Police and security teams need to look into rooms, under vehicles and round corners before anyone walks in. They need a compact four-wheel tactical robot that one person carries by hand, sets down and drives by radio while watching its picture, by day or in the dark. It works on floors, paving and short grass, gets tipped over, and is snatched up in a hurry. Fuses must be reachable in the field and charging must not need the robot opened.

It works with the team's existing console, which sends four channels at 2.4 GHz, read out as 1 to 2 ms pulses, and receives video at 900 MHz. The teams already own chargers for 22.2 V lithium-ion packs.

The maker is a small sheet-metal and machine shop that builds to order. It has no budget for moulds, and one fitter assembles each robot with hand tools. This is a mid-priced product: cost matters, but less than dependability.

| Need | Target or limit |
|---|---|
| Volume | 60 a year |
| Size, ready to drive, aerial fitted | at most 380 long, 370 wide, 260 mm high |
| Mass without payload | at most 7 kg |
| Payload on top | 2.3 kg |
| Speed, half-charged | at least 1.4 m/s |
| Running time, mixed driving and watching | 1.5 h |
| Ground clearance | at least 25 mm |
| Manoeuvring | turns on the spot with payload, on dry hard floor |
| View | full circle; 10° down to 40° up; usable in the dark |
| Lifting and roll-over | 190 N up or down, three times its weight |
| Control and picture range | 250 m in open sight |
| Weather | dust and splashes |

---

**What the brief asks of the structure and drive**

1. **Loads.** I plan on 6.46 kg, so the robot with payload weighs (6.46 + 2.3) × 9.81 = 86 N. The free deck for the payload is at the rear, 75 mm behind the middle. Each rear wheel then carries about 25 N.

2. **Turning.** Car-type steering can't turn on the spot, so the four wheels are fixed and the two sides run at different speeds. The contact points lie 110 mm fore and aft and 136.5 mm to each side. At friction 1, each wheel must push 110/175 of its 21.5 N average load: 0.63 × 21.5 × 0.062 = 0.84 N m. The loaded rear pair needs rather more.

**Four motors, tail to tail**

3. **One motor per wheel.** One motor a side with a belt would need 1.7 N m, plus a tensioner. Four 32 mm planetary gear motors give 0.35 N m rated and 1.0 N m peak each. Rated torque pushes 4 × 0.35/0.062 = 23 N, enough for ordinary driving, as short grass resists with roughly a tenth of the weight. A loaded pivot turn is short-time duty, so the controller limits each motor to 2.4 A and folds back to 0.8 A after 5 s of stall.

4. **Wheels on the gearbox shafts.** Separate axle bearings and couplings would take about 20 mm a side, more than the 35 mm left between opposite motors. Instead a short stainless hub sits on the 6 mm shaft and a deeply dished rim brings the tyre back over it. The tyre's middle is still 39 mm from the gearbox face. At 25 N that is 1 N m. In a loaded pivot turn the floor also pushes the tyre sideways with 136.5/175 × 25 = 20 N at 62 mm, 1.2 N m more, so the shaft sees 2.2 N m/21 mm³ = 105 MPa. It reverses as the wheel turns, and smooth C45 bears about 250 MPa so; the loss at the shaft's flat is to be worked out, and the gearbox's output bearing is to be tested.

5. **Tyres.** Bought 124 mm foam-filled chevron tyres can't go flat. They put the axle at 62 mm and leave 32 mm under the hull.

**A welded tub with a bolted lid**

6. **Hull.** A moulded shell needs a tool that 60 a year can't repay, and milling one from solid wastes most of the block. I use 3 mm aluminium 5052, which bends and welds well: one bent pan and two flat side walls. The hull is 294 × 202 × 98 mm. Its width takes two opposite motors in line with 35 mm between the cans.

7. **Layers.** Two packs lie flat between the axles; on end, their 112 mm would not fit the 92 mm inside height. A tray above them carries boards, fuses and terminals.

8. **Deck.** One bent sheet covers the top and both ends and is screwed into the end walls. It rests on foam along the side walls. Under a downward load it lands on those walls after 2 mm.

9. **Hatch.** A 56 × 82 mm hatch stands over both fuses and the deck's three plugs, so the deck stays on in the field.

**Keeping the camera up, turning and alive**

10. **Pan.** A servo driving the head directly turns only 270°, and its solid shaft forces the leads outside, where they wind up. I hang a servo under the deck and gear it 39:26 to a hollow spindle: 270 × 1.5 = 405°, of which I use 190° each way. The leads pass down the 9 mm bore to a slip ring. Spinning 0.4 kg at 40 mm radius up to 450°/s in 0.1 s takes about 0.05 N m, against 0.37 N m rated.

11. **Pan bearings.** Two 6802 bearings sit 9 mm apart. A 50 N knock at the tilt axis, 52.5 mm above the lower one, loads the upper one with 50 × 52.5/9 = 290 N, well inside its static rating of about 1.1 kN.

12. **Tilt.** A second servo carries one side of the camera and a small ball bearing the other. The 0.15 kg camera hangs about 15 mm ahead of the axis, which is 0.02 N m against 0.13 N m rated. Travel is 15° down to 45° up.

13. **Cage.** A plate guard would block more of the view. I use 6.35 mm stainless rod: a hoop behind the head, a spine to a rear foot, two braces and two front bows. The spine is also the carrying handle. The camera's highest point is 223 mm above the floor and the rods' underside is at 228 mm. With the hoop alone, a robot that pitches over its nose would land on the camera, which stands up to 26 mm outside the line from hoop to front tyres. The bows bring the cage forward to 112 mm ahead of the middle, and the head then stays at least 8 mm inside that line however it is turned. They stand 47 mm to each side, more than 50° from the middle of the picture straight ahead; a single bow in the middle would stand in it.

**Two supplies, and radios outside the metal**

14. **Packs.** The drive uses 22.2 V, 3 Ah, to suit the chargers. Camera and transmitter take 9 to 15 V, so they have their own 11.1 V, 5 Ah pack. Motor current then can't pull the picture down, and the picture outlasts the drive: 5 Ah/0.7 A = 7 h. The cost is a second charger.

15. **Power path.** Each pack has its own fuse and switch pole. The locking switch stands at run, off or charge. Two sealed sockets of different sizes can't take each other's plug.

16. **Radios.** The receivers sit on the cage's rear leg and the video aerial on the deck, because the hull would screen them. The transmitter is screwed to an aluminium guard on the right wall.

17. **Leads.** Motor leads run in pairs. Each kind of board plug has its own series or number of poles, so only the four motor plugs can be mistaken for one another.

**How it is made**

- Hull, deck, hatch, brackets and tray: laser-cut 5052, bent where needed. Outside pieces are powder coated.
- Cage: bent or sawn 304 rod, notched, TIG-welded and polished.
- Rims, hubs, pan housing and spindle: turned from bar. Pan gears: hobbed.
- Hatch and transmitter seals, pack pads and bung: cut from sheet.
- Motor controller and regulator: FR4 circuit boards, drawn with no components but their sockets.
- Motors, servos, camera, radios, packs, slip ring, tyres and connectors: bought.

**Order of assembly**

1. Weld the tub, dress the seams under the deck's skirts, coat it, press in nuts and studs.
2. Fit switch and charging sockets, then the motors from inside with their screws from outside.
3. Strap in the packs, lower the wired tray, plug in motors and packs. Fuses stay out.
4. Build the deck on the bench: hatch frame, then the pan drive, whose gear mesh is set with the deck upside down, then head and cage.
5. Close the deck. Fit the transmitter guard with its plugs through the wall.
6. Plug in the deck's three leads and the fuses through the hatch, and shut it.
7. Fit the aerial and wheels, set the radio's fail-safe and travel limits, and test.

**Check against the brief**

- Volume, 60 a year: met; no piece needs a mould. Cost: not costed; parts and shop hours must be priced before release.
- Size: met, about 344 × 331 × 236 mm, the height taken at the aerial's tip.
- Mass: to be weighed with the payload's carrier on. The robot is 6.46 kg as drawn, which leaves 0.54 kg for the carrier and the boards' components.
- Payload: missed. The free deck behind the hatch is only about 45 mm long and has no fixing points, so the load must be strapped to the cage, and can slip off when the robot is tipped or snatched up. Before release the deck needs threaded fixing points and a bolted carrier that leaves hatch, aerial, receivers and handle free; the model has neither. Their layout has to be worked out from the size of the teams' loads, which the brief doesn't give, and from the weight that the rear wheels then carry. The drive under it is judged below.
- Speed: met. 265 rpm at 24 V is 245 rpm at 22.2 V, or 1.59 m/s.
- Running time: to be tested. 3 Ah over 1.5 h allows a 2 A average; all motors at rated current draw 3.2 A.
- Ground clearance: met, 32 mm.
- Turning on the spot, loaded: to be tested with the carrier on, as the wheel loads above leave out its weight. Even without that the rear wheels need 0.63 × 25 × 0.062 = 0.98 N m at friction 1, so with it they may need more than the 1.0 N m peak, and a long turn will trip the fold-back. Stronger gear motors must be worked out, as the hatch leaves no room for the load further forward.
- View: met for angles, 190° each way and −15° to +45°, though cage rods, receivers and payload stand in the picture to the rear. About 40° to either side a front bow's leg stands close before the lens, and so does its top rod when the camera looks 40° up to the side. The driver must turn the robot to see past them. Whether the teams allow these blind strips is to be asked; if not, the bows must move. Ten infrared LEDs serve the dark; the picture is to be tested, as the bows may throw their light back into the lens.
- 190 N on the cage: to be tested, on the front bows too. Treated as a square portal, the hoop sees about 200 MPa, close to the yield of soft 304. With so little in hand, a thicker rod has to be worked out first.
- Range: to be tested.
- Console: both bands match, and its four channels work left wheels, right wheels, pan and tilt. Radio protocol and video format are to be asked of the buyer.
- Fuses and charging: met, through the hatch and by two sockets in the left wall. A lead from the teams' chargers to the M12 socket, and an 11.1 V charger with its M8 lead, must come with each robot; they aren't in the model yet.
- Dust and splashes: to be tested. The seals are for splashes only, not immersion.

**Weak spots**

- The cage's threaded feet are its weakest section. I estimate that they take a set at about 110 N sideways on the hoop. A front bow struck sideways at its corner has only its own foot and its weld to hold it, and takes less. Both need stouter feet before release.
- The camera stands ahead of the hoop. On its back the robot lies on the cage, with the whip aerial, which stands 1 mm higher, bent aside. If it pitches over its nose the front bows keep flat ground off the camera, but a kerb or a stone can still strike it between them. A guard there that leaves the picture free is still to be designed.
- With no wheel encoders, the driver corrects the drift by eye.
- The tilt has no mechanical stop; the radio's end points limit it. The bracket needs one.

design.py (build123d, millimetres) builds the pieces and their assembly, and ends with product, the parts list, where each made piece names the folder of its shop programs. Its other words: bodies: what moves as one, the first standing still; joins: how the copies of a body hold; joints: a tree, each at 0 in the pose drawn; flexible: thin and springy; couples: gears, screws, belts and cables; rolls: how it runs on the floor; cables: drawn only; order: each copy with the way it comes from, and how far; show: about six seconds of the product at work; along: threaded on before the wire is fixed; in_place: wound, tied or threaded where it sits; carries: the load of its use; yearly: how many are made in a year; spec: the ratings, loads, sizes and flows of such a product; drives: what moves each axis; tools: tool points with their payload. Part 1 of 3:

FILE: design.py
"""Compact four-wheel surveillance robot: skid steering, pan and tilt camera, roll cage.

x points forward, y to the robot's left, z up from the floor.
"""
from math import acos, atan2, cos, degrees, hypot, pi, radians, sin, sqrt, tan

from build123d import *


# ---- Stock and standard holes
HULL_T, HULL_R = 3, 4  # hull sheet and its inside bend radius
SHEET_T, SHEET_R = 2, 2  # bracket sheet and its inside bend radius
M2_CLEAR, M3_CLEAR, M3_WIDE = 2.2, 3.4, 4  # wide holes take up the scatter of bent and welded pieces
M3_WASHER = (3.2, 7, 0.5)
M2, M3, M4, M6 = 2, 3, 4, 6
CLINCH_HOLE = 4.2  # self-clinching M3 nuts and standoffs
GROMMET_HOLE, GROMMET_BORE, GROMMET_D, GROMMET_LIP = 10, 3, 12, 1.5
EDGE = 0.5  # lead-in chamfers
CORNER_R = 2
DRILL_POINT = 118

# ---- Hull
HULL_L, HULL_W = 294, 202
CLEARANCE, DECK_Z, SLOPE = 32, 130, 25
NOSE_X, WALL_Y = HULL_L / 2, HULL_W / 2
DECK_X = NOSE_X - SLOPE
DECK_PLAY = 0.25  # at each skirt of the deck, for the coat; a skirt that is bent tight springs over the pan
END_X = NOSE_X - HULL_T - DECK_PLAY
END_TOP = 100
FLOOR_Z, CEILING_Z, INNER_Y = CLEARANCE + HULL_T, DECK_Z - HULL_T, WALL_Y - HULL_T
TAB_X, TAB_W, TAB_PLAY = 100, 20, 0.4  # tabs that locate the side walls for welding
SKIRT_SCREW_Z, SKIRT_SCREW_PITCH = 74, 60
SKIRT_SCREWS = [(k - 1.5) * SKIRT_SCREW_PITCH for k in range(4)]
SEAL_W, SEAL_T, SEAL_GAP, SEAL_SHORT = 5, 3, 2, 3  # foam strip between deck and side wall
HULL_SIDE = Plane((0, 0, -CLEARANCE), x_dir=(1, 0, 0), z_dir=(0, -1, 0))  # heights from the floor, origin under the hull

# ---- Hatch over the fuses
HATCH_AT, HATCH_L, HATCH_W, HATCH_R, HATCH_GAP = (-17, 38), 56, 82, 6, 0.8
HATCH_SCREW_PITCH = 42
FRAME_SCREW_PITCH, FRAME_RIM = (64, 92), 5
FRAME_LEDGE, FRAME_LUG_R = 5, 5.5
HATCH_SEAL_T = 1.5  # one foam sheet seals the frame against both deck and hatch
HATCH_STOP = (3.2, 6, 1)  # spacers in the foam that the screws of frame and hatch clamp on
FRAME_TOP = CEILING_Z - HATCH_STOP[2]
HATCH_PULL_AT, HATCH_PULL_HOLE, HATCH_PULL_H = (-21, 23), 2, 13

# ---- Guard over the video transmitter
GUARD_W, GUARD_DEPTH, GUARD_H, GUARD_Z, GUARD_FLANGE = 50, 14, 42, 75, 13
GUARD_SCREW_PITCH = (40, 58)
TRANSMITTER_RISE = 5  # of its screws and sockets, above the guard's middle
TRANSMITTER, TRANSMITTER_PORT_X = (46, 34, 10), 8
WALL_WINDOW, WINDOW_SEAL = (34, 14), (46, 24, 3)  # the transmitter's plugs pass the wall inside a foam frame
COAX_JACK_L, COAX_NUT, COAX_NUT_FROM, COAX_TAIL = 8, (8, 9), 2, (4.4, 8)  # SMA

# ---- Wheel drives: 32 mm planetary gear motor, four M3 on a 26 circle, 6 mm shaft with a flat
WHEELBASE, TYRE_D = 220, 124
AXLE_Z = TYRE_D / 2
MOTOR_D, GEARBOX_L, CAN_L, MOTOR_PCD, MOTOR_TAP = 32, 28, 52, 26, 6
BOSS_D, BOSS_H, BOSS_HOLE = 16, 3, 16.4
SHAFT_D, SHAFT_PLAY, SHAFT_L, SHAFT_FLAT, SHAFT_FLAT_L = 6, 0.02, 20, 2.5, 13
TAG_PITCH, TAG_L = 20, 5  # motor terminals
GASKET_D, GASKET_T, GASKET_SET = 35, 0.5, 0.45
MOTOR_Y = INNER_Y - GASKET_SET
HUB_D, HUB_L, HUB_GAP, HUB_BORE_L, HUB_SCREW_AT = 18, 19.5, 1.5, 18, 7.5
HEX_AF, HEX_PLAY, HEX_L, STUD_L = 12, 0.1, 7.5, 12  # 12 mm model-truck wheel hexagon
HEX_NOSE_D, HEX_MOUTH_D = 9.9, 14.4  # 45 degree lead-ins on the hub's hexagon and in the rim's
STUD_RELIEF_D, STUD_RELIEF_L = 4.6, 2
WHEEL_Y, RIM_W = 136.5, 53
LIP_D, LIP_T, BEAD_D = 61, 2, 56  # 2.2 in bead seat
MOUTH_D, MOUTH_L, DISH_D = 53, 9, 49
WEB_T, DISH_R = 8, 1
HUB_Y = WALL_Y + HUB_GAP
WEB_Z = HUB_Y + HUB_L - WHEEL_Y  # the web's inner face, from the wheel's middle
VENT_D, VENT_Z = 3, 6
WHEEL_WASHER = (6.4, 17, 3)  # DIN 7349 M6
CARCASS = [(31, RIM_W / 2 - LIP_T), (34, 27), (42, 29), (49, 27), (53.5, 21), (55.5, 11), (56, 0)]  # radius, half width
CARCASS_INSIDE = [(32, 19.5), (36, 23.5), (42, 25.5), (47, 24), (50.5, 19), (52.5, 10), (53, 0)]
LUGS, LUG_SWEEP, LUG_DRAFT, LUG_DEPTH = 20, 23, 11, 13
LUG_ROWS = [(-2, AXLE_Z, 7), (8, 61.5, 6), (19, 60, 5.5), (28, 58, 5)]  # across the tread, radius, width of the crest
WHEELS = {"front right": (1, -1, 4), "front left": (1, 1, 14), "rear right": (-1, -1, 8), "rear left": (-1, 1, 5)}  # end, side, tread's angle

# ---- Roll cage: 1/4 in rod, 1/4-20 UNC feet
ROD_D, ROD_PITCH, ROD_BEND_R, ROD_HOLE = 6.35, 1.27, 10, 6.8
CAGE_Z, HOOP_X, HOOP_Y, HOOP_CORNER = 231, 27, 89, 34
SPINE_X, SPINE_RUN, SPINE_DROP = -113, 43, 54
BRACE_X, BRACE_Y = 51, 43  # from the middle of the hoop
BRACE_L, BRACE_ANGLE = hypot(BRACE_X, BRACE_Y), degrees(atan2(BRACE_Y, BRACE_X))
BOW_X, BOW_Y = 112, 47  # as far ahead as the deck is flat, and clear of the turning tilt servo
COPE_R = 3.2  # the notches that fit one rod to the next
FOOT_Z, FOOT_THREAD = 115, 23
CAGE_NUT_AF, CAGE_NUT_H = 11.1, 5.6
CAGE_WASHER = (6.4, 12, 1.6)
CAGE_FEET = [(HOOP_X, -HOOP_Y), (HOOP_X, HOOP_Y), (SPINE_X, 0), (BOW_X, -BOW_Y), (BOW_X, BOW_Y)]

# ---- Receivers on the rear leg
MOUNT, MOUNT_HOLE, MOUNT_Z = (10, 30, 22), 6.5, 151
RECEIVER, RECEIVER_Z = (8, 38, 25), 152
RECEIVER_LID, RECEIVER_SCREW_PITCH = 2.5, 27
RECEIVER_X = (MOUNT[0] + RECEIVER[0]) / 2
DECK_GROMMET = (SPINE_X + RECEIVER_X, 14)

# ---- Video aerial: SMA bulkhead socket, 1/4-36 UNS
AERIAL_AT, AERIAL_SCREW_R, AERIAL_PLATE_R = (-60, -88), 30, 7
AERIAL_SCREWS = [(AERIAL_SCREW_R, 0), (0, AERIAL_SCREW_R), (-AERIAL_SCREW_R, 0)]
SMA_D, SMA_PITCH, SMA_HOLE, SMA_L, SMA_TAIL = 6.35, 0.706, 6.5, 14, 10
SMA_NUT_AF, SMA_NUT_H = 13, 3.5
SMA_THREADED = SMA_L - SHEET_T - HULL_T - SMA_NUT_H
SLEEVE_D, SLEEVE_TOP_D, SLEEVE_L, FERRULE_D, FERRULE_L = 11, 9, 18, 7, 8
WHIP_D, WHIP_L, WHIP_TIP_D, WHIP_TIP_L = 3, 76, 4.2, 14

# ---- Standard servo: 40 x 20 case, 25-tooth spline
SERVO_L, SERVO_W, SERVO_UP, SERVO_DOWN, SERVO_AXIS = 40.4, 20, 10, 26.7, 10.1
EARS_L, EARS_T, EAR_PITCH, EAR_HOLE = 54.5, 2.5, (49.5, 10), 4.4
COLLAR_D, COLLAR_H, SPLINE_D, SPLINE_ROOT, SPLINE_H, SPLINE_TEETH = 13, 1.6, 5.9, 5.4, 3.8, 25
SERVO_MID = SERVO_AXIS - SERVO_L / 2
SERVO_WINDOW = (41, 20.5)
SERVO_LEAD_Z = 4 - SERVO_DOWN
CASE_SCREW_PITCH, CASE_SCREW_D, CASE_SCREW_H = (35, 14.5), 3.4, 1.2
SEAM_W, SEAM_DEPTH = 0.25, 0.2
SPLINE_TOP = SERVO_UP + COLLAR_H + SPLINE_H
HORN_TOP, HORN_HUB_D, HORN_H = SPLINE_TOP + 1.2, 8.4, 4.5
HORN_T, HORN_REACH, HORN_TIP_R, HORN_SCREW_R = 2, 16, 3.5, 12.5
DISC_D, DISC_PLAY, DISC_T, DISC_PCD = 20, 0.05, 3, 14

# ---- Pan drive under the deck
PAN_X, PAN_RANGE = 57, 190
BEARING_BORE, BEARING_D, BEARING_W, BEARING_INNER = 15, 24, 5, 17.9  # two 6802
HOUSING_D, HOUSING_UP, HOUSING_DOWN, RIB_D, RIB_W = 30, 5, 10.5, 21.5, 4  # a rib parts the bearings
HOUSING_FLANGE_D, HOUSING_FLANGE_T, HOUSING_PCD, HOUSING_HOLE = 50, 5, 40, 30.4
BEARING_TOP = 4  # above the deck's underside
SHAFT_CLIP_D, SHAFT_CLIP_T, SHAFT_GROOVE_W, SHAFT_CLIP_PLAY = 14.3, 1, 1.1, 0.2  # DIN 471 15
TABLE_D, TABLE_T, TABLE_Z, TABLE_PCD = 36, 5, 138, 26
SHOULDER_D, PILOT_D, PILOT_H, PILOT_HOLE = 17.5, 15, 2.5, 15.4
SPINDLE_BORE, SPINDLE_PLAY, SPINDLE_END, SPINDLE_FLAT, SPINDLE_FLAT_L = 9, 0.01, 97.5, 7, 6
MODULE, PAN_TEETH, SERVO_TEETH, GEAR_W, BACKLASH = 1, 26, 39, 7, 0.1
GEAR_HUB_D, GEAR_HUB_L, GEAR_EDGE, SERVO_GEAR_BORE = 23, 8, 0.3, 6
GEAR_PILOT_D, GEAR_PILOT_H = 24, 1.5  # a collar centres the servo gear on the horn's disc
GEAR_CENTRES = MODULE * (PAN_TEETH + SERVO_TEETH) / 2
POST_L, POST_AF, POST_R = 35, 5.5, 6
POSTS = [(32, 18), (-32, 18), (0, -58)]  # about the pan axis
MESH_TRAVEL = 1  # the servo plate slides so far each way on its posts
SLIP_D, SLIP_UP, SLIP_DOWN, SLIP_HOLE = 12.5, 5, 12.5, 15  # capsule slip ring, from the servo plate's underside
SLIP_FLANGE_D, SLIP_FLANGE_T, SLIP_PCD, ROTOR_D, ROTOR_L = 32, 2, 24, 5, 6
COUPLING_BORE = 4.8  # a rubber ring in the spindle turns the slip ring's rotor, drawn unsqueezed
LEAD_NOTCH = (4, 4.4)  # lets the servo's lead through its window
BUNG_D, BUNG_T, BUNG_Z = 9.6, 3, 130  # rubber bung that shuts the spindle and grips both leads, drawn unsqueezed
BUNG_SLIT = 0.3  # lets a lead in from the side, and closes in the bore
CAMERA_LEAD_X, TILT_LEAD_X, TILT_LEAD_HOLE = -1.7, 2.2, 2.4  # the flat lead's three cores are bunched here
PAN_SERVO_Z = CEILING_Z - POST_L
PLATE_Z = PAN_SERVO_Z - SHEET_T
ROTOR_TOP = PLATE_Z + SLIP_UP + ROTOR_L
GEAR_Z = PAN_SERVO_Z + HORN_TOP
BEARING_Z = CEILING_Z + BEARING_TOP - 2 * BEARING_W - RIB_W
BEARINGS = [BEARING_Z, BEARING_Z + BEARING_W + RIB_W]
SHAFT_CLIP_Z = GEAR_Z - GEAR_HUB_L - SHAFT_CLIP_PLAY
GEAR_SCREW_Z = GEAR_Z - GEAR_HUB_L / 2

# ---- Camera head, about the pan axis
TILT_X, TILT_Z, TILT, TILT_RANGE = -14, 172, 11, (-15, 45)
BRACKET_BACK, BRACKET_FRONT, BRACKET_RIGHT, BRACKET_LEFT = -35, 31, -31, 29
BRACKET_STUB, CHEEK_H, CHEEK_R, CHEEK_TOP_R, CHEEK_RISE = 10, 49, 5, 15, 3
DRIVER_HOLE = 4.5  # way to the cradle screw
PIVOT_D, PIVOT_L, PIVOT_THREAD, PIVOT_HEAD, PIVOT_NECK = 4, 10, 7, (7, 3), (2.2, 1.5)
PIVOT_FLOAT = 2  # the shoulder seats on a washer and floats in its bearing
PIVOT_BEARING_D, PIVOT_BEARING_W, PIVOT_INNER, PIVOT_FLANGE = 9, 4, 5.6, (10.3, 1)  # F684
PIVOT_SEAT_D = PIVOT_BEARING_D + 0.02  # room for retaining compound
TILT_SERVO_Y = BRACKET_RIGHT - EARS_T
CRADLE_RIGHT = TILT_SERVO_Y + HORN_TOP
CRADLE_LEFT = BRACKET_LEFT + PIVOT_FLANGE[1] + PIVOT_FLOAT - PIVOT_L - M3_WASHER[2]
CRADLE_L, CRADLE_STUB, CRADLE_ARM_R, CRADLE_TIP_R, CRADLE_PILOT = 24, 7, 9, 4.5, 5.8
TONGUE_L, TONGUE_W = 26.5, 16
CAMERA_D, HOOD_D, CAMERA_BACK, HOOD_FROM, CAMERA_FRONT = 28, 30, -27, 27, 57
WINDOW_D, WINDOW_T, LENS_D, LENS_ROOM = 28, 1.5, 12, 9
LEDS, LED_D, LED_PCD = 10, 4, 20
CAMERA_CAP_L, GLAND_AF, GLAND_L = 4, 7, 4
PAD_T, PAD_SET = 1, 0.85
TIE_X, TIE_W, TIE_T = 17, 7.6, 1.6
TIE_HEAD = (12, 7.6, 11.8)
CRADLE_FLOOR = -CAMERA_D / 2 - PAD_SET - SHEET_T

# ---- Batteries and electronics
PACK, PACK_X = (70, 112, 20), 40  # six 18650 cells side by side
PACK_PAD_T, PACK_PAD_SET = 3, 2
STRAP_W, STRAP_FOOT, STRAP_TAB, STUD_Y, STRAP_PAD_H = 20, 75, 14, 68, 8
PACK_Z = FLOOR_Z + PACK_PAD_SET
STRAP_H = PACK[2] + 2 * PACK_PAD_SET  # foam lies under and over the pack
TRAY_POST_L, POST_TAP = 25, 8  # the tray hangs on the right wall and stands on two posts at the left
TRAY_Z = FLOOR_Z + TRAY_POST_L + 2 * SHEET_T
TRAY_L, TRAY_RIGHT, TRAY_LEFT, TRAY_R = 164, -92, 76, 5  # it lifts out past switch and sockets
TRAY_NOTCH, SERVO_ROOM, TRAY_PLAY = (28, 16), 3, 0.5
LEG_X, LEG_SCREW_Z = 33, 54
LEG_W, LEG_END = 16, 47
STANDOFF_L, BOARD_T, BOARD_R, BOARD_HOLE, BOARD_RIM = 8, 1.6, 3, 3.2, 4
BOARD_Z = TRAY_Z - SHEET_T + STANDOFF_L
CONTROLLER, CONTROLLER_AT = (96, 50), (-32, -57)
CONTROLLER_PORTS = {"Controller supply": (0, 18), "Link": (-22, -20)}
MOTOR_PORTS = {wheel: (end * (35 if side < 0 else 16), 19.5) for wheel, (end, side, _) in WHEELS.items()}
REGULATOR, REGULATOR_AT = (68, 50), (-18, -3)
REGULATOR_PORTS = {"Regulator supply": (-27, 9), "Link": (-18, -20), "Transmitter": (2, -20),
                   "Receiver": (-13, 18), "Head": (4, 18), "Pan": (18, 18)}  # the deck's three lie under the hatch
FUSE_BLOCK, FUSE_BLOCK_AT, FUSE_SEAT = (40, 36, 6), (-17, 44), (22, 14)  # the tabs stand below the fuses' seat
FUSE_PITCH, FUSE_TAB_X, FUSE_TAB_H = 22, 16, 8  # a finger goes between the fuses
FUSE, FUSE_DEPTH, FUSE_BLADE, FUSE_BLADE_PITCH, FUSE_CLIP_GAP = (19, 5, 18), 7, (5.2, 0.65), 9.3, 0.6  # ATO blade fuse
STRIP, STRIP_AT, STRIP_PITCH, STRIP_SCREW_X = (22, 40, 8), (-67, 10), 9.5, 5.5
BLOCK_EAR_PITCH, BLOCK_EAR_W, BLOCK_EAR_T = 48, 10, 3
HOLDER_X, HOLDER_Y, HOLDER_EAR_PITCH, HOLDER_EAR_W = 62, 62, 28, 8  # the packs' sockets lie on the tray
PANEL_Z, PANEL_PLAY, PANEL_THREAD, PANEL_NUT = 100, 0.2, 12, (14, 2.5)  # threaded bushes in the left wall
SWITCH, SWITCH_X, SWITCH_BUSH, SWITCH_TAB_PITCH, SWITCH_TAB_L = (29, 19, 20), 20, 12, (9.5, 10.5), 8
# Charging sockets of two sizes, IEC 61076-2-111 M12 T and IEC 61076-2-104 M8: neither takes the other's plug
DRIVE_SOCKET = {"x": -36, "mouth": 12, "core": 8.4, "depth": 9, "flange": (20, 4), "bush": (16, 1.5, 15), "nut": (19, 3), "cups": (6, 4)}
VIDEO_SOCKET = {"x": -11, "mouth": 8, "core": 5.4, "depth": 7, "flange": (13, 3), "bush": (10, 0.75, 12), "nut": (12, 2.5), "cups": (3.4, 3)}
CAP_H, CAP_THREAD_L = 5, 5
POWER, MOTOR_WIRE, SIGNAL, FLAT, COAX = 1.8, 1.3, 3, 1.3, 2.8  # leads: 1 mm2, 0.34 mm2, multi-core, flat servo lead, RG174

# ---- Keyed plugs: each job has its own series or number of poles, so none fits a wrong socket
SERIES = {  # pitch, length beyond the outer poles, width, height of the socket, height with its plug, pin
    "JST XH": (2.5, 4.9, 5.75, 7, 9.8, 0.64), "JST PH": (2, 3.9, 4.5, 6, 8, 0.5), "JST VH": (3.96, 5.8, 9.7, 9.7, 16.5, 1.1),
    "Mini-Fit HCS": (5.5, 4.1, 5.4, 12.8, 23, 1.1), "PicoBlade": (1.25, 3.2, 3.8, 7, 9, 0.3),
    "XT60": (7.2, 8.3, 8.2, 16, 24, 3.5), "XT30": (5, 5.2, 5.2, 13, 20, 2)}
PLUGS = {  # series, and what each pole carries from -x on; the boards and the leads both follow this list
    "Drive pack": ("XT60", ["GND", "PLUS"]), "Video pack": ("XT30", ["PLUS", "GND"]),
    "Controller supply": ("Mini-Fit HCS", ["PLUS", "GND"]), "Regulator supply": ("JST VH", ["PLUS", "GND"]),
    "Motor": ("JST XH", ["A", "B"]), "Pan": ("JST XH", ["GND", "+5V", "PAN"]), "Link": ("JST XH", ["GND", "LEFT", "RIGHT", "VIDEO_LEVEL"]),
    "Transmitter": ("JST XH", ["VIN", "GND", "VIDEO", "GND", ""]), "Head": ("JST PH", ["VIN", "GND", "VIDEO", "GND", "+5V", "TILT"]),
    "Receiver": ("JST PH", ["GND", "+5V", "TILT", "PAN", "LEFT", "RIGHT", ""]),
    "Camera": ("PicoBlade", ["VIN", "GND", "VIDEO", ""]), "Tilt": ("PicoBlade", ["GND", "+5V", "TILT"])}
SOCKET_WALL, PLUG_PLAY, PIN_GRIP = 0.6, 0.1, 0.04
VH_PIN_HOLE, VH_PEG_HOLE, VH_PEG_AT = 1.7, 1.45, (-1.5, 3.4)  # JST VH in its board, the peg from the first pole
CAMERA_SOCKET_AT, TILT_SOCKET_AT = (-0.8, 117), (1.2, 105)  # x and z in the spindle's bore, dry under the bung

UP = (Align.CENTER, Align.CENTER, Align.MIN)
DOWN = (Align.CENTER, Align.CENTER, Align.MAX)


# ---------------------------------------------------------------- sketches and patterns

def polar(radius, angle):
    return radius * cos(radians(angle)), radius * sin(radians(angle))


def ring_of(pcd, count, start):
    return [polar(pcd / 2, start + 360 * k / count) for k in range(count)]


def grid(pitch_x, pitch_y, centre=(0, 0)):
    return [(centre[0] + a * pitch_x / 2, centre[1] + b * pitch_y / 2) for a in (-1, 1) for b in (-1, 1)]


def shifted(points, by):
    return [(x + by[0], y + by[1]) for x, y in points]


def board_holes(size, centre=(0, 0)):
    return grid(size[0] - 2 * BOARD_RIM, size[1] - 2 * BOARD_RIM, centre)


def mirrored(half):
    """A path that is symmetric about the upright axis, from its first half."""
    return [*half, *[(-u, v) for u, v in reversed(half)]]


def parallel(corners, distance):
    """The corners of a path that runs this far to the left of the given one."""
    ways = [(Vector(b) - Vector(a)).normalized() for a, b in zip(corners, corners[1:])]
    lefts = [Vector(-way.Y, way.X) for way in ways]
    mitres = [(a + b) / (1 + a.dot(b)) for a, b in zip([lefts[0], *lefts], [*lefts, lefts[-1]])]
    return [(u + distance * m.X, v + distance * m.Y) for (u, v), m in zip(corners, mitres)]


def bent_strip(corners, thickness, radius):
    """Section of bent sheet: one face runs through the corners and the metal lies to its left."""
    far = parallel(corners, thickness)
    with BuildSketch() as section:
        Polygon(*corners, *reversed(far), align=None)
        for before, corner, after, other in zip(corners, corners[1:], corners[2:], far[1:]):
            turns_left = (Vector(corner) - Vector(before)).cross(Vector(after) - Vector(corner)).Z > 0
            outside, inside = (corner, other) if turns_left else (other, corner)
            fillet(section.vertices().sort_by_distance(outside)[0], radius + thickness)
            fillet(section.vertices().sort_by_distance(inside)[0], radius)
    return section.sketch


def round_outline(circles):
    """Outline stretched round circles (u, v, radius), counter-clockwise; radius 0 is a corner."""
    pairs = list(zip(circles, circles[1:] + circles[:1]))
    normals = [degrees(atan2(b[1] - a[1], b[0] - a[0]) - acos((a[2] - b[2]) / hypot(b[0] - a[0], b[1] - a[1]))) for a, b in pairs]

    def rim(circle, angle):
        return Vector(circle[:2]) + Vector(polar(circle[2], angle))

    with BuildSketch() as outline:
        with BuildLine():
            for (a, b), leaving, following in zip(pairs, normals, normals[1:] + normals[:1]):
                Line(rim(a, leaving), rim(b, leaving))
                if b[2]:
                    ThreePointArc(rim(b, leaving), rim(b, leaving + (following - leaving) % 360 / 2), rim(b, following))
        make_face()
    return outline.sketch


def gear_outline(teeth):
    """Involute spur teeth of 20 degrees, the first on +x."""
    pitch = MODULE * teeth / 2
    base, tip, root = pitch * cos(radians(20)), pitch + MODULE, pitch - 1.25 * MODULE

    def half_angle(radius):
        pressure = acos(min(base / radius, 1))
        return degrees((pi * MODULE / 2 - BACKLASH) / (2 * pitch) + tan(radians(20)) - radians(20) - tan(pressure) + pressure)

    radii = [root + (tip - root) * k / 5 for k in range(6)]
    with BuildSketch() as outline:
        with BuildLine():
            for middle in (360 * k / teeth for k in range(teeth)):
                rising = Spline(*[polar(r, middle - half_angle(r)) for r in radii])
                falling = Spline(*[polar(r, middle + half_angle(r)) for r in reversed(radii)])
                ThreePointArc(rising @ 1, polar(tip, middle), falling @ 0)
                ThreePointArc(falling @ 1, polar(root, middle + 180 / teeth), polar(root, middle + 360 / teeth - half_angle(root)))
        make_face()
    return outline.sketch


def spline_outline():
    """The servo's 25-tooth output spline."""
    with BuildSketch() as outline:
        Polygon(*[polar((SPLINE_ROOT if k % 2 else SPLINE_D) / 2, 180 * k / SPLINE_TEETH) for k in range(2 * SPLINE_TEETH)], align=None)
    return outline.sketch


def servo_cutout():
    """Window and ear holes of a standard servo, about its output."""
    with BuildSketch() as cutout:
        with Locations((SERVO_MID, 0)):
            Rectangle(*SERVO_WINDOW)
        with Locations(*EAR_HOLES):
            Circle(M3_CLEAR / 2)
    return cutout.sketch


def hatch_opening():
    """The way through the hatch's frame, with a lug for each hatch screw."""
    with BuildSketch() as opening:
        RectangleRounded(HATCH_L - 2 * FRAME_LEDGE, HATCH_W - 2 * FRAME_LEDGE, CORNER_R)
        with Locations(*[(x + x / abs(x) * FRAME_LUG_R, y) for x, y in HATCH_SCREWS]):
            SlotCenterToCenter(2 * FRAME_LUG_R, 2 * FRAME_LUG_R, mode=Mode.SUBTRACT)
    return opening.sketch


def frame_outline():
    """The hatch's frame, and the seal on it."""
    with BuildSketch() as outline:
        RectangleRounded(FRAME_SCREW_PITCH[0] + 2 * FRAME_RIM, FRAME_SCREW_PITCH[1] + 2 * FRAME_RIM, FRAME_RIM)
        add(hatch_opening(), mode=Mode.SUBTRACT)
    return outline.sketch


def poles(name):
    """Where a plug's poles lie along x."""
    series, nets = PLUGS[name]
    return [(k - (len(nets) - 1) / 2) * SERIES[series][0] for k in range(len(nets))]


def plug_size(name):
    """Length, width, height of the socket, height with its plug, and pin."""
    _, beyond, *others = SERIES[PLUGS[name][0]]
    return 2 * poles(name)[-1] + beyond, *others


def keyed_outline(name, inset):
    """Section of a plug's nose or of its pocket; two cut corners let it in one way round only."""
    length, width, *_ = plug_size(name)
    with BuildSketch() as outline:
        Rectangle(length - 2 * inset, width - 2 * inset)
        chamfer(outline.vertices().group_by(Axis.X)[0], width / 6)
    return outline.sketch


EAR_HOLES = grid(*EAR_PITCH, (SERVO_MID, 0))
MOTOR_HOLES = ring_of(MOTOR_PCD, 4, 45)
HOUSING_HOLES = ring_of(HOUSING_PCD, 3, 90)
TABLE_HOLES = ring_of(TABLE_PCD, 4, 45)
DISC_HOLES = ring_of(DISC_PCD, 4, 45)
SLIP_HOLES = ring_of(SLIP_PCD, 3, 90)
HATCH_SCREWS = [(-HATCH_SCREW_PITCH / 2, 0), (HATCH_SCREW_PITCH / 2, 0)]
FRAME_SCREWS = grid(*FRAME_SCREW_PITCH)
GUARD_SCREWS = grid(*GUARD_SCREW_PITCH)
TRANSMITTER_SCREWS = [(end * GUARD_SCREW_PITCH[0] / 2, TRANSMITTER_RISE) for end in (-1, 1)]
RECEIVER_SCREWS = [(-RECEIVER_SCREW_PITCH / 2, 0), (RECEIVER_SCREW_PITCH / 2, 0)]
STRAP_NUTS, TRAY_POSTS = [[(end * PACK_X, side * STUD_Y) for end in (-1, 1)] for side in (-1, 1)]
STRAP_STUDS = STRAP_NUTS + TRAY_POSTS
FUSE_EARS = [(-BLOCK_EAR_PITCH / 2, 0), (BLOCK_EAR_PITCH / 2, 0)]
STRIP_EARS = [(0, -BLOCK_EAR_PITCH / 2), (0, BLOCK_EAR_PITCH / 2)]
HOLDER_EARS = [(-HOLDER_EAR_PITCH / 2, 0), (HOLDER_EAR_PITCH / 2, 0)]
BLOCK_STUDS = [*shifted(FUSE_EARS, FUSE_BLOCK_AT), *shifted(STRIP_EARS, STRIP_AT),
               *shifted(HOLDER_EARS, (-HOLDER_X, HOLDER_Y)), *shifted(HOLDER_EARS, (HOLDER_X, HOLDER_Y))]
BOARD_SCREWS = board_holes(CONTROLLER, CONTROLLER_AT) + board_holes(REGULATOR, REGULATOR_AT)
STRIP_POLES = [(k - 1.5) * STRIP_PITCH for k in range(4)]
DECK_PATH = mirrored([(NOSE_X, CLEARANCE + SLOPE), (NOSE_X, DECK_Z - SLOPE), (DECK_X, DECK_Z)])
PAN_PATH = mirrored([(-END_X, END_TOP), (-END_X, CLEARANCE + END_X - DECK_X), (-DECK_X, CLEARANCE)])
HOOP_PATH = mirrored([(-HOOP_Y, FOOT_Z - CAGE_Z), (-HOOP_Y, -HOOP_CORNER), (HOOP_CORNER - HOOP_Y, 0)])
SPINE_PATH = [(SPINE_X - HOOP_X, FOOT_Z - CAGE_Z), (SPINE_X - HOOP_X, -SPINE_DROP), (SPINE_X - HOOP_X + SPINE_RUN, 0), (-ROD_D / 4, 0)]
BOW_PATH = [(HOOP_X - BOW_X, FOOT_Z - CAGE_Z), (HOOP_X - BOW_X, 0), (-ROD_D / 4, 0)]  # drawn behind the hoop like the spine, and turned to the front in its place
COPE_OFFSET = COPE_R - ROD_D / 2
TRANSMITTER_JACK, TRANSMITTER_SOCKET = [Pos(end * TRANSMITTER_PORT_X, TRANSMITTER_RISE, -TRANSMITTER[2]) * Rot(180, 0, 0) for end in (-1, 1)]


# ---------------------------------------------------------------- hull

def make_hull_pan():
    with BuildPart() as pan:
        with BuildSketch(HULL_SIDE):
            add(bent_strip(PAN_PATH, HULL_T, HULL_R))
        extrude(amount=INNER_Y, both=True)
        with BuildSketch():
            with Locations((-TAB_X, 0), (TAB_X, 0)):
                Rectangle(TAB_W, HULL_W)
        extrude(amount=HULL_T)
        with BuildSketch():
            with Locations(*STRAP_STUDS):
                Circle(M3 / 2)
        extrude(amount=HULL_T, mode=Mode.SUBTRACT)
        with BuildSketch(Plane.YZ):
            with Locations(*[(y, SKIRT_SCREW_Z - CLEARANCE) for y in SKIRT_SCREWS]):
                Circle(CLINCH_HOLE / 2)
        extrude(amount=NOSE_X, both=True, mode=Mode.SUBTRACT)
    return pan.part


def side_wall(holes, window_z=None):
    """A side wall with its two motor faces, further holes (x, height, diameter) and a window."""
    _, shoulder, crown, *_ = parallel(DECK_PATH, HULL_T + SEAL_GAP)
    half = [(DECK_X, CLEARANCE), (END_X, PAN_PATH[1][1]), (END_X, shoulder[1] + shoulder[0] - END_X), crown]
    with BuildPart() as wall:
        with BuildSketch(HULL_SIDE) as outline:
            Polygon(*mirrored(half), align=None)
            corners = outline.vertices().sort_by(Axis.Y)
            fillet(corners[:4], HULL_R + HULL_T)
            fillet(outline.vertices().sort_by(Axis.Y)[-4:], HULL_R - SEAL_GAP)
            with Locations((-TAB_X, CLEARANCE), (TAB_X, CLEARANCE)):
                Rectangle(TAB_W + TAB_PLAY, 2 * HULL_T, mode=Mode.SUBTRACT)
            with Locations((-WHEELBASE / 2, AXLE_Z), (WHEELBASE / 2, AXLE_Z)):
                Circle(BOSS_HOLE / 2, mode=Mode.SUBTRACT)
                with Locations(*MOTOR_HOLES):
                    Circle(M3_CLEAR / 2, mode=Mode.SUBTRACT)
            if window_z:
                with Locations((0, window_z)):
                    RectangleRounded(*WALL_WINDOW, CORNER_R, mode=Mode.SUBTRACT)
            for x, z, diameter in holes:
                with Locations((x, z)):
                    Circle(diameter / 2, mode=Mode.SUBTRACT)
        extrude(amount=HULL_T / 2, both=True)
    return wall.part


def make_right_wall():
    return side_wall([*[(end * LEG_X, LEG_SCREW_Z, M3_CLEAR) for end in (-1, 1)],
                      *[(x, GUARD_Z + z, CLINCH_HOLE) for x, z in GUARD_SCREWS]], GUARD_Z + TRANSMITTER_RISE)


def make_left_wall():
    bushes = [(SWITCH_X, PANEL_THREAD), *[(size["x"], size["bush"][0]) for size in (DRIVE_SOCKET, VIDEO_SOCKET)]]
    return side_wall([(x, PANEL_Z, diameter + PANEL_PLAY) for x, diameter in bushes])  # switch and charging sockets


def make_deck():
    screws = shifted(FRAME_SCREWS, HATCH_AT) + shifted(AERIAL_SCREWS, AERIAL_AT) + shifted(HOUSING_HOLES + POSTS, (PAN_X, 0))
    holes = [(screws, M3_CLEAR), (CAGE_FEET, ROD_HOLE), ([AERIAL_AT], SMA_HOLE), ([DECK_GROMMET], GROMMET_HOLE),
             ([(PAN_X, 0)], HOUSING_HOLE)]
    with BuildPart() as deck:
        with BuildSketch(Plane.XZ):
            add(bent_strip(shifted(DECK_PATH, (0, -DECK_Z)), HULL_T, HULL_R))
        extrude(amount=WALL_Y, both=True)
        with BuildSketch():
            with Locations(HATCH_AT):
                RectangleRounded(HATCH_L + 2 * HATCH_GAP, HATCH_W + 2 * HATCH_GAP, HATCH_R + HATCH_GAP)
            for places, diameter in holes:
                with Locations(*places):
                    Circle(diameter / 2)
        extrude(amount=-HULL_T, mode=Mode.SUBTRACT)
        with BuildSketch(Plane.YZ):
            with Locations(*[(y, SKIRT_SCREW_Z - DECK_Z) for y in SKIRT_SCREWS]):
                Circle(M3_WIDE / 2)
        extrude(amount=NOSE_X, both=True, mode=Mode.SUBTRACT)
    return deck.part


def make_deck_seal():
    _, shoulder, crown, *_ = parallel(shifted(DECK_PATH, (0, -DECK_Z)), HULL_T)
    with BuildPart() as seal:
        with BuildSketch(Plane.XZ):
            add(bent_strip(mirrored([(shoulder[0] - SEAL_SHORT, shoulder[1] + SEAL_SHORT), crown]), SEAL_T, HULL_R - SEAL_T))
        extrude(amount=SEAL_W / 2, both=True)
    return seal.part


def make_hatch():
    with BuildPart() as hatch:
        with BuildSketch():
            RectangleRounded(HATCH_L, HATCH_W, HATCH_R)
            with Locations(*HATCH_SCREWS):
                Circle(M3_CLEAR / 2, mode=Mode.SUBTRACT)
            with Locations(HATCH_PULL_AT):
                Circle(HATCH_PULL_HOLE / 2, mode=Mode.SUBTRACT)
        extrude(amount=HULL_T)
    return hatch.part


def make_hatch_frame():
    with BuildPart() as frame:
        with BuildSketch():
            add(frame_outline())
            with Locations(*FRAME_SCREWS, *HATCH_SCREWS):
                Circle(CLINCH_HOLE / 2, mode=Mode.SUBTRACT)
        extrude(amount=SHEET_T)
    return frame.part


def make_hatch_seal():
    with BuildPart() as seal:
        with BuildSketch():
            add(frame_outline())
            with Locations(*FRAME_SCREWS, *HATCH_SCREWS):
                Circle(HATCH_STOP[1] / 2, mode=Mode.SUBTRACT)
        extrude(amount=HATCH_SEAL_T)
    return seal.part


def make_side_guard():
    foot, leg = GUARD_H / 2 + GUARD_FLANGE, GUARD_H / 2 - SHEET_T
    with BuildPart() as guard:
        with BuildSketch(Plane.YZ):
            add(bent_strip(mirrored([(-foot, 0), (-leg, 0), (-leg, GUARD_DEPTH - SHEET_T)]), SHEET_T, SHEET_R))
        extrude(amount=GUARD_W / 2, both=True)
        tips = guard.edges().filter_by(Axis.Z).group_by(Axis.Y)
        fillet(tips[0] + tips[-1], CORNER_R)
        with Locations(*GUARD_SCREWS, *TRANSMITTER_SCREWS):
            Hole(M3_CLEAR / 2)
    return guard.part


def make_aerial_plate():
    with BuildPart() as plate:
        with BuildSketch():
            add(round_outline([(x, y, AERIAL_PLATE_R) for x, y in AERIAL_SCREWS]))
            Circle(SMA_HOLE / 2, mode=Mode.SUBTRACT)
            with Locations(*AERIAL_SCREWS):
                Circle(CLINCH_HOLE / 2, mode=Mode.SUBTRACT)
        extrude(amount=SHEET_T)
    return plate.part


# ---------------------------------------------------------------- wheel drives

def make_gearbox():
    with BuildPart() as gearbox:
        Cylinder(MOTOR_D / 2, GEARBOX_L, align=DOWN)
        with Locations((0, 0, -MOTOR_TAP - 1), (0, 0, 3 - GEARBOX_L)):  # joints of front cover, ring gear and motor flange
            Torus(MOTOR_D / 2, 0.3, mode=Mode.SUBTRACT)
        Cylinder(BOSS_D / 2, BOSS_H, align=UP)
        chamfer(gearbox.edges().sort_by(Axis.Z)[-1], EDGE)
        with Locations(*MOTOR_HOLES):
            Hole(M3 / 2, MOTOR_TAP)
        Cylinder(SHAFT_D / 2 + 0.03, 2 * MOTOR_TAP, mode=Mode.SUBTRACT)
    return gearbox.part


def make_motor():
    tail = -GEARBOX_L - CAN_L
    with BuildPart() as motor:
        with Locations((0, 0, tail)):
            Cylinder(MOTOR_D / 2 - EDGE, CAN_L, align=UP)
            fillet(motor.edges().sort_by(Axis.Z)[0], 1)
            Cylinder(5, 2, align=DOWN)  # rear bearing
            with GridLocations(TAG_PITCH, 0, 2, 1):
                Box(0.5, 3, TAG_L, align=DOWN)
        with Locations((0, 0, tail + CAN_L / 2)):
            Cylinder(MOTOR_D / 2, CAN_L * 0.6)  # flux ring
    return motor.part


def make_motor_shaft():
    with BuildPart() as shaft:
        with Locations((0, 0, -MOTOR_TAP)):
            Cylinder((SHAFT_D - SHAFT_PLAY) / 2, MOTOR_TAP + SHAFT_L, align=UP)
        chamfer(shaft.edges().sort_by(Axis.Z)[-1], 0.3)
        with Locations((0, SHAFT_FLAT + SHAFT_D / 2, SHAFT_L)):
            Box(SHAFT_D, SHAFT_D, SHAFT_FLAT_L, align=DOWN, mode=Mode.SUBTRACT)
    return shaft.part


def make_motor_gasket():
    with BuildPart() as gasket:
        with BuildSketch():
            Circle(GASKET_D / 2)
            Circle(BOSS_HOLE / 2, mode=Mode.SUBTRACT)
            with Locations(*MOTOR_HOLES):
                Circle(M3_CLEAR / 2, mode=Mode.SUBTRACT)
        extrude(amount=GASKET_T)
    return gasket.part


def make_hub():
    stud_from = HUB_L + HEX_L
    point = SHAFT_D / 2 / tan(radians(DRILL_POINT / 2))
    with BuildPart() as hub:
        Cylinder(HUB_D / 2, HUB_L, align=UP)
        chamfer(hub.edges().filter_by(GeomType.CIRCLE), EDGE)
        with BuildSketch(Plane.XY.offset(HUB_L)):
            RegularPolygon((HEX_AF - HEX_PLAY) / 2, 6, major_radius=False)
        extrude(amount=HEX_L)
        with BuildSketch(Plane.XZ):
            Polygon((HEX_NOSE_D / 2, stud_from), (HUB_D / 2, stud_from), (HUB_D / 2, stud_from - (HUB_D - HEX_NOSE_D) / 2), align=None)
        revolve(axis=Axis.Z, mode=Mode.SUBTRACT)
        with Locations((0, 0, stud_from)):
            Cylinder(STUD_RELIEF_D / 2, STUD_RELIEF_L, align=UP)
        with Locations((0, 0, stud_from + STUD_RELIEF_L)):
            Cylinder(M6 / 2, STUD_L - STUD_RELIEF_L, align=UP)
        chamfer(hub.edges().sort_by(Axis.Z)[-1], 2 * EDGE)
        with BuildSketch(Plane.XZ):
            Polygon((0, 0), (SHAFT_D / 2 + EDGE, 0), (SHAFT_D / 2, EDGE), (SHAFT_D / 2, HUB_BORE_L), (0, HUB_BORE_L + point), align=None)
        revolve(axis=Axis.Z, mode=Mode.SUBTRACT)
        with BuildSketch(Plane.XZ):
            with Locations((0, HUB_SCREW_AT)):
                Circle(M4 / 2)
        extrude(amount=-HUB_D, mode=Mode.SUBTRACT)
    return hub.part


def make_rim():
    half = RIM_W / 2
    with BuildPart() as rim:
        Cylinder(BEAD_D / 2, RIM_W)
        with Locations((0, 0, half - LIP_T / 2), (0, 0, LIP_T / 2 - half)):
            Cylinder(LIP_D / 2, LIP_T)
        with Locations((0, 0, WEB_Z + WEB_T)):
            Cylinder(DISH_D / 2, RIM_W, align=UP, mode=Mode.SUBTRACT)
        with Locations((0, 0, WEB_Z)):
            Cylinder(DISH_D / 2, RIM_W, align=DOWN, mode=Mode.SUBTRACT)
        with Locations((0, 0, half)):
            Cylinder(MOUTH_D / 2, MOUTH_L, align=DOWN, mode=Mode.SUBTRACT)
        circles = rim.edges().filter_by(GeomType.CIRCLE)
        fillet(circles.filter_by_position(Axis.Z, WEB_Z - 1, WEB_Z + WEB_T + 1), DISH_R)
        faces = rim.edges().filter_by(GeomType.CIRCLE).group_by(Axis.Z)
        chamfer(faces[0] + faces[-1], EDGE)
        with BuildSketch():
            RegularPolygon(HEX_AF / 2, 6, major_radius=False)
        extrude(amount=half, both=True, mode=Mode.SUBTRACT)
        with Locations((0, 0, WEB_Z)):
            Cone(HEX_MOUTH_D / 2, 0, HEX_MOUTH_D / 2, align=UP, mode=Mode.SUBTRACT)
        with BuildSketch(Plane.XZ):  # the tyre breathes through two vents
            with Locations((0, VENT_Z)):
                Circle(VENT_D / 2)
        extrude(amount=LIP_D, both=True, mode=Mode.SUBTRACT)
    return rim.part


def tyre_section(rows, bead):
    """Half section of the tyre or of its filling: a curve through rows, closed along the bead seat."""
    both = [*rows, *[(r, -z) for r, z in reversed(rows[:-1])]]
    with BuildSketch() as section:
        with BuildLine():
            Spline(*both)
            Polyline(both[-1], (bead, both[-1][1]), (bead, both[0][1]), both[0])
        make_face()
    return section.sketch


def tyre_lug(side):
    """One bar of the chevron tread, from the crown to the shoulder on that side."""
    flare = LUG_DEPTH * tan(radians(LUG_DRAFT))
    shoulder = LUG_ROWS[-1][0]
    with BuildPart() as lug:
        for across, radius, width in LUG_ROWS:
            with BuildSketch(Plane.XY.offset(side * across).rotated((0, 0, LUG_SWEEP * (across / shoulder - 1)))):
                Polygon(*[(radius - LUG_DEPTH, -width / 2 - flare), (radius, -width / 2), (radius, width / 2), (radius - LUG_DEPTH, width / 2 + flare)], align=None)
        loft()
    return lug.part


def make_tyre():
    with BuildPart() as tyre:
        with BuildSketch(Plane.XZ):
            add(tyre_section(CARCASS, BEAD_D / 2 + 0.03))
        revolve(axis=Axis.Z)
        for side, stagger in ((1, 0), (-1, 180 / LUGS)):
            lug = tyre_lug(side)
            with PolarLocations(0, LUGS, stagger):
                add(lug)
        with BuildSketch(Plane.XZ):
            add(tyre_section(CARCASS_INSIDE, BEAD_D / 2 - 1))
        revolve(axis=Axis.Z, mode=Mode.SUBTRACT)
    return tyre.part


def make_tyre_foam():
    with BuildPart() as foam:
        with BuildSketch(Plane.XZ):
            add(tyre_section(CARCASS_INSIDE, BEAD_D / 2 + 0.03))
        revolve(axis=Axis.Z)
    return foam.part


# ---------------------------------------------------------------- roll cage

def make_cage_hoop():
    with BuildPart() as hoop:
        with BuildLine(Plane.YZ) as path:
            FilletPolyline(*HOOP_PATH, radius=ROD_BEND_R)
        with BuildSketch(Plane.XY.offset(FOOT_Z - CAGE_Z)):
            with Locations((0, -HOOP_Y)):
                Circle(ROD_D / 2)
        sweep(path=path.line)
    return hoop.part


def cage_leg(corners):
    """A rod that rises from its foot and runs along x to a notch that fits the hoop."""
    with BuildPart() as leg:
        with BuildLine(Plane.XZ) as path:
            FilletPolyline(*corners, radius=ROD_BEND_R)
        with BuildSketch(Plane.XY.offset(FOOT_Z - CAGE_Z)):
            with Locations((corners[0][0], 0)):
                Circle(ROD_D / 2)
        sweep(path=path.line)
        with Locations((COPE_OFFSET, 0, 0)):
            Cylinder(COPE_R, 2 * ROD_D, rotation=(90, 0, 0), mode=Mode.SUBTRACT)
    return leg.part


def make_cage_spine():
    return cage_leg(SPINE_PATH)


def make_cage_bow():
    return cage_leg(BOW_PATH)


def make_cage_brace():
    """Lies along x from the spine's centre line to the hoop's, and is notched for both."""
    with BuildPart() as brace:
        with BuildSketch(Plane.YZ):
            Circle(ROD_D / 2)
        extrude(amount=BRACE_L)
        for x, angle in ((0, -BRACE_ANGLE), (BRACE_L, -BRACE_ANGLE + 90)):
            end = Plane((x, 0, 0), x_dir=(0, 0, 1), z_dir=(*polar(1, angle), 0))
            with BuildSketch(end):
                with Locations((0, COPE_OFFSET)):
                    Circle(COPE_R)
                with Locations((0, -ROD_D / 4)):
                    Rectangle(2 * ROD_D, 2 * ROD_D, align=(Align.CENTER, Align.MIN))
            extrude(amount=3 * ROD_D, both=True, mode=Mode.SUBTRACT)
    return brace.part


def make_receiver_mount():
    with BuildPart() as mount:
        Box(*MOUNT)
        Hole(MOUNT_HOLE / 2)
        chamfer(mount.edges().filter_by(GeomType.CIRCLE).sort_by(Axis.Z)[-1], 0.3)
        with BuildSketch(Plane.XZ):
            Circle(M4 / 2)
        extrude(amount=-MOUNT[1], mode=Mode.SUBTRACT)
    return mount.part


def make_receiver():
    with BuildPart() as receiver:
        Box(*RECEIVER)
        fillet(receiver.edges(), 0.6)
        with BuildSketch(Plane.YZ.offset(RECEIVER[0] / 2 - RECEIVER_LID)):  # seam of the lid
            Rectangle(RECEIVER[1] + 1, RECEIVER[2] + 1)
            RectangleRounded(RECEIVER[1] - 2 * SEAM_DEPTH, RECEIVER[2] - 2 * SEAM_DEPTH, 0.6, mode=Mode.SUBTRACT)
        extrude(amount=SEAM_W, mode=Mode.SUBTRACT)
        with BuildSketch(Plane.YZ.offset(RECEIVER[0] / 2)):
            with Locations(*RECEIVER_SCREWS):
                Circle(CASE_SCREW_D / 2)
        extrude(amount=-CASE_SCREW_H, mode=Mode.SUBTRACT)
    return receiver.part


def case_screws(face, places):
    """Cross heads that lie flush in a face of a bought case."""
    with BuildPart() as heads:
        with Locations(face):
            with Locations(*places):
                Cylinder(CASE_SCREW_D / 2, CASE_SCREW_H, align=DOWN)
                Box(2, 0.5, 1, mode=Mode.SUBTRACT)
                Box(0.5, 2, 1, mode=Mode.SUBTRACT)
    return heads.part


def make_receiver_screws():
    return case_screws(Plane.YZ.offset(RECEIVER[0] / 2), RECEIVER_SCREWS)


# ---------------------------------------------------------------- video link

def make_transmitter():
    with BuildPart() as transmitter:
        Box(*TRANSMITTER, align=DOWN)
        fillet(transmitter.edges().filter_by(Axis.Z), CORNER_R)
        with Locations(*TRANSMITTER_SCREWS):
            Hole(M3 / 2, TRANSMITTER[2] - 2)
        with Locations(TRANSMITTER_JACK):
            Cylinder(SMA_D / 2, COAX_JACK_L, align=UP)
        with Locations(TRANSMITTER_SOCKET):
            add(socket("Transmitter"))
    return transmitter.part


def make_transmitter_seal():
    with BuildPart() as seal:
        with BuildSketch():
            RectangleRounded(*WINDOW_SEAL[:2], CORNER_R)
            RectangleRounded(*WALL_WINDOW, CORNER_R, mode=Mode.SUBTRACT)
        extrude(amount=WINDOW_SEAL[2])
    return seal.part


def make_coax_plug():
    """The origin is at the foot of its jack."""
    with BuildPart() as coax_plug:
        with BuildSketch(Plane.XY.offset(COAX_NUT_FROM)):
            RegularPolygon(COAX_NUT[0] / 2, 6, major_radius=False)
        extrude(amount=COAX_NUT[1])
        Cylinder(SMA_D / 2, COAX_JACK_L, align=UP, mode=Mode.SUBTRACT)
        with Locations((0, 0, COAX_NUT_FROM + COAX_NUT[1])):
            Cylinder(COAX_TAIL[0] / 2, COAX_TAIL[1], align=UP)
    return coax_plug.part


def make_aerial_socket():
    with BuildPart() as bulkhead:
        with BuildSketch():
            RegularPolygon(4.75, 6, major_radius=False)
        extrude(amount=-2)
        Cylinder(2.2, SMA_TAIL, align=DOWN)
        Cylinder(SMA_D / 2, SMA_L, align=UP)
    return bulkhead.part


def make_aerial_sleeve():
    with BuildPart() as sleeve:
        Cone(SLEEVE_D / 2, SLEEVE_TOP_D / 2, SLEEVE_L, align=UP)
        fillet(sleeve.edges().filter_by(GeomType.CIRCLE), 0.8)
        Cylinder(SMA_D / 2, SMA_THREADED + EDGE, align=UP, mode=Mode.SUBTRACT)
    return sleeve.part


def make_aerial_ferrule():
    with BuildPart() as ferrule:
        Cylinder(FERRULE_D / 2, FERRULE_L, align=UP)
        chamfer(ferrule.edges().sort_by(Axis.Z)[-1], 1.5)
    return ferrule.part


def make_aerial_whip():
    with BuildPart() as whip:
        Cylinder(WHIP_D / 2, WHIP_L, align=UP)
        with Locations((0, 0, WHIP_L)):
            Cylinder(WHIP_TIP_D / 2, WHIP_TIP_L, align=DOWN)
        fillet(whip.edges().sort_by(Axis.Z)[-1], 1.5)
    return whip.part

# ---------------------------------------------------------------- servos

def make_servo_case():
    with BuildPart() as case:
        with BuildSketch(Plane.XY.offset(-SERVO_DOWN)):
            with Locations((SERVO_MID, 0)):
                RectangleRounded(SERVO_L, SERVO_W, 1)
        extrude(amount=SERVO_DOWN + SERVO_UP)
        fillet(case.edges().group_by(Axis.Z)[0], EDGE)
        with BuildSketch(Plane.XY.offset(6 - SERVO_DOWN), Plane.XY.offset(-2)):  # seams between lid, middle and floor
            with Locations((SERVO_MID, 0)):
                Rectangle(SERVO_L + 1, SERVO_W + 1)
                RectangleRounded(SERVO_L - 2 * SEAM_DEPTH, SERVO_W - 2 * SEAM_DEPTH, 1, mode=Mode.SUBTRACT)
        extrude(amount=SEAM_W, mode=Mode.SUBTRACT)
        with BuildSketch():
            with Locations((SERVO_MID, 0)):
                RectangleRounded(EARS_L + 1, SERVO_W - 1, 1.5)
            with Locations(*EAR_HOLES):
                Circle(EAR_HOLE / 2, mode=Mode.SUBTRACT)
        extrude(amount=EARS_T)
        with Locations((0, 0, SERVO_UP)):
            Cylinder(COLLAR_D / 2, COLLAR_H, align=UP)
            Cylinder(SPLINE_D / 2 + 0.05, COLLAR_H, align=UP, mode=Mode.SUBTRACT)
        with BuildSketch(Plane.XY.offset(-SERVO_DOWN)):
            with Locations(*grid(*CASE_SCREW_PITCH, (SERVO_MID, 0))):
                Circle(CASE_SCREW_D / 2)
        extrude(amount=CASE_SCREW_H, mode=Mode.SUBTRACT)
    return case.part


def make_servo_case_screws():
    return case_screws(Plane((0, 0, -SERVO_DOWN), x_dir=(1, 0, 0), z_dir=(0, 0, -1)), grid(*CASE_SCREW_PITCH, (SERVO_MID, 0)))


def make_servo_output():
    with BuildPart() as output:
        with Locations((0, 0, SERVO_UP)):
            Cylinder(SPLINE_D / 2, COLLAR_H, align=UP)
        with BuildSketch(Plane.XY.offset(SERVO_UP + COLLAR_H)):
            add(spline_outline())
        extrude(amount=SPLINE_H)
        with Locations((0, 0, SPLINE_TOP)):
            Hole(M3 / 2, SPLINE_H + 1)
    return output.part


def horn(outline, thickness, holes, diameter):
    """A servo horn: a splined hub under a plate with holes."""
    with BuildPart() as piece:
        with BuildSketch(Plane.XY.offset(HORN_TOP)):
            add(outline)
            with Locations(*holes):
                Circle(diameter / 2, mode=Mode.SUBTRACT)
        extrude(amount=-thickness)
        with Locations((0, 0, HORN_TOP)):
            Cylinder(HORN_HUB_D / 2, HORN_H, align=DOWN)
        Hole(M3_CLEAR / 2, 2 * HORN_TOP)
        with BuildSketch():
            add(spline_outline())
        extrude(amount=SPLINE_TOP, mode=Mode.SUBTRACT)
    return piece.part


def make_tilt_horn():
    return horn(round_outline([(0, 0, HORN_HUB_D / 2 + 1), (0, HORN_REACH, HORN_TIP_R)]), HORN_T, [(0, HORN_SCREW_R)], M2_CLEAR)


def make_pan_horn():
    with BuildSketch() as disc:
        Circle((DISC_D - DISC_PLAY) / 2)
    return horn(disc.sketch, DISC_T, DISC_HOLES, M3)


# ---------------------------------------------------------------- pan drive

def make_pan_housing():
    with BuildPart() as housing:
        with Locations((0, 0, -HOUSING_DOWN)):
            Cylinder(HOUSING_D / 2, HOUSING_DOWN + HOUSING_UP, align=UP)
        Cylinder(HOUSING_FLANGE_D / 2, HOUSING_FLANGE_T, align=DOWN)
        Hole(RIB_D / 2)
        with Locations((0, 0, BEARING_TOP - BEARING_W)):
            Cylinder(BEARING_D / 2, 2 * BEARING_W, align=UP, mode=Mode.SUBTRACT)
        with Locations((0, 0, BEARING_TOP - BEARING_W - RIB_W)):
            Cylinder(BEARING_D / 2, 2 * BEARING_W, align=DOWN, mode=Mode.SUBTRACT)
        ends = housing.edges().filter_by(GeomType.CIRCLE).group_by(Axis.Z)
        chamfer(ends[0] + ends[-1] + housing.edges().filter_by(GeomType.CIRCLE).group_by(SortBy.RADIUS)[-1], EDGE)
        with Locations(*HOUSING_HOLES):
            Hole(M3 / 2)
    return housing.part


def make_pan_spindle():
    """Hollow, for the head's leads; the origin is on top of the turntable."""
    with BuildPart() as spindle:
        Cylinder((BEARING_BORE - SPINDLE_PLAY) / 2, TABLE_Z - SPINDLE_END, align=DOWN)
        Cylinder(SHOULDER_D / 2, TABLE_Z - CEILING_Z - BEARING_TOP, align=DOWN)
        Cylinder(TABLE_D / 2, TABLE_T, align=DOWN)
        Cylinder(PILOT_D / 2, PILOT_H, align=UP)
        Hole(SPINDLE_BORE / 2)
        ends = spindle.edges().filter_by(GeomType.CIRCLE).group_by(Axis.Z)
        chamfer(ends[0] + ends[-1] + spindle.edges().filter_by(GeomType.CIRCLE).group_by(SortBy.RADIUS)[-1], EDGE)
        with BuildSketch(Plane.XY.offset(SHAFT_CLIP_Z - TABLE_Z)):
            Circle(BEARING_BORE / 2)
            Circle(SHAFT_CLIP_D / 2, mode=Mode.SUBTRACT)
        extrude(amount=-SHAFT_GROOVE_W, mode=Mode.SUBTRACT)
        with Locations((0, SPINDLE_FLAT + BEARING_BORE / 2, GEAR_SCREW_Z - TABLE_Z)):
            Box(BEARING_BORE, BEARING_BORE, SPINDLE_FLAT_L, mode=Mode.SUBTRACT)
        with BuildSketch():
            with Locations(*TABLE_HOLES):
                Circle(M3 / 2)
        extrude(amount=-TABLE_T, mode=Mode.SUBTRACT)
    return spindle.part


def make_spindle_bung():
    with BuildPart() as bung:
        with BuildSketch():
            Circle(BUNG_D / 2)
            for x, diameter, outward in ((CAMERA_LEAD_X, SIGNAL, Align.MAX), (TILT_LEAD_X, TILT_LEAD_HOLE, Align.MIN)):
                with Locations((x, 0)):
                    Circle(diameter / 2, mode=Mode.SUBTRACT)
                    Rectangle(BUNG_D, BUNG_SLIT, align=(outward, Align.CENTER), mode=Mode.SUBTRACT)
        extrude(amount=BUNG_T)
    return bung.part


def make_rotor_coupling():
    return ring(COUPLING_BORE, BUNG_D, BUNG_T)


def make_slip_ring():
    with BuildPart() as stator:
        with Locations((0, 0, -SLIP_DOWN)):
            Cylinder(SLIP_D / 2, SLIP_DOWN + SLIP_UP, align=UP)
        Cylinder(SLIP_FLANGE_D / 2, SLIP_FLANGE_T, align=DOWN)
        with Locations(*SLIP_HOLES):
            Hole(EAR_HOLE / 2)
        with Locations((0, 0, SLIP_UP)):
            Hole(ROTOR_D / 2 + 0.05, SLIP_UP)
    return stator.part


def make_slip_ring_rotor():
    with BuildPart() as rotor:
        Cylinder(ROTOR_D / 2, SLIP_UP + ROTOR_L, align=UP)
        chamfer(rotor.edges().sort_by(Axis.Z)[-1], 0.3)
    return rotor.part


def make_pan_gear():
    with BuildPart() as gear:
        with BuildSketch():
            add(gear_outline(PAN_TEETH))
        extrude(amount=GEAR_W)
        Cylinder(GEAR_HUB_D / 2, GEAR_HUB_L, align=DOWN)
        Cylinder(SHOULDER_D / 2, BEARING_Z - GEAR_Z, align=UP)
        Hole(BEARING_BORE / 2)
        ends = gear.edges().filter_by(GeomType.CIRCLE).group_by(Axis.Z)
        chamfer(ends[0] + ends[-1].sort_by(SortBy.RADIUS)[:1], GEAR_EDGE)
        with BuildSketch(Plane.XZ):
            with Locations((0, GEAR_SCREW_Z - GEAR_Z)):
                Circle(M4 / 2)
        extrude(amount=-GEAR_HUB_D, mode=Mode.SUBTRACT)
    return gear.part


def make_servo_gear():
    with BuildPart() as gear:
        with BuildSketch():
            add(gear_outline(SERVO_TEETH))
        extrude(amount=GEAR_W)
        Cylinder(GEAR_PILOT_D / 2, GEAR_PILOT_H, align=DOWN)
        Cylinder(DISC_D / 2, GEAR_PILOT_H, align=DOWN, mode=Mode.SUBTRACT)
        chamfer(gear.edges().group_by(Axis.Z)[0].sort_by(SortBy.RADIUS)[0], GEAR_EDGE)
        Hole(SERVO_GEAR_BORE / 2)
        with Locations(*DISC_HOLES):
            Hole(M3_CLEAR / 2)
    return gear.part


def make_servo_plate():
    (back, low), _, (front, _), _ = shifted(EAR_HOLES, (0, -GEAR_CENTRES))
    left, right, far = [(x, y, POST_R) for x, y in POSTS]
    with BuildPart() as plate:
        with BuildSketch():
            add(round_outline([left, right, (back, low - 2, POST_R + 1), far, (front, low - 2, POST_R + 1)]))
            Circle(SLIP_HOLE / 2, mode=Mode.SUBTRACT)
            with Locations(*SLIP_HOLES):
                Circle(CLINCH_HOLE / 2, mode=Mode.SUBTRACT)
            with Locations((0, -GEAR_CENTRES)):
                add(servo_cutout(), mode=Mode.SUBTRACT)
                with Locations((SERVO_AXIS, 0)):
                    Rectangle(*LEAD_NOTCH, mode=Mode.SUBTRACT)
            with Locations(*POSTS):
                SlotCenterToCenter(2 * MESH_TRAVEL, M3_CLEAR, rotation=90, mode=Mode.SUBTRACT)
        extrude(amount=SHEET_T)
    return plate.part
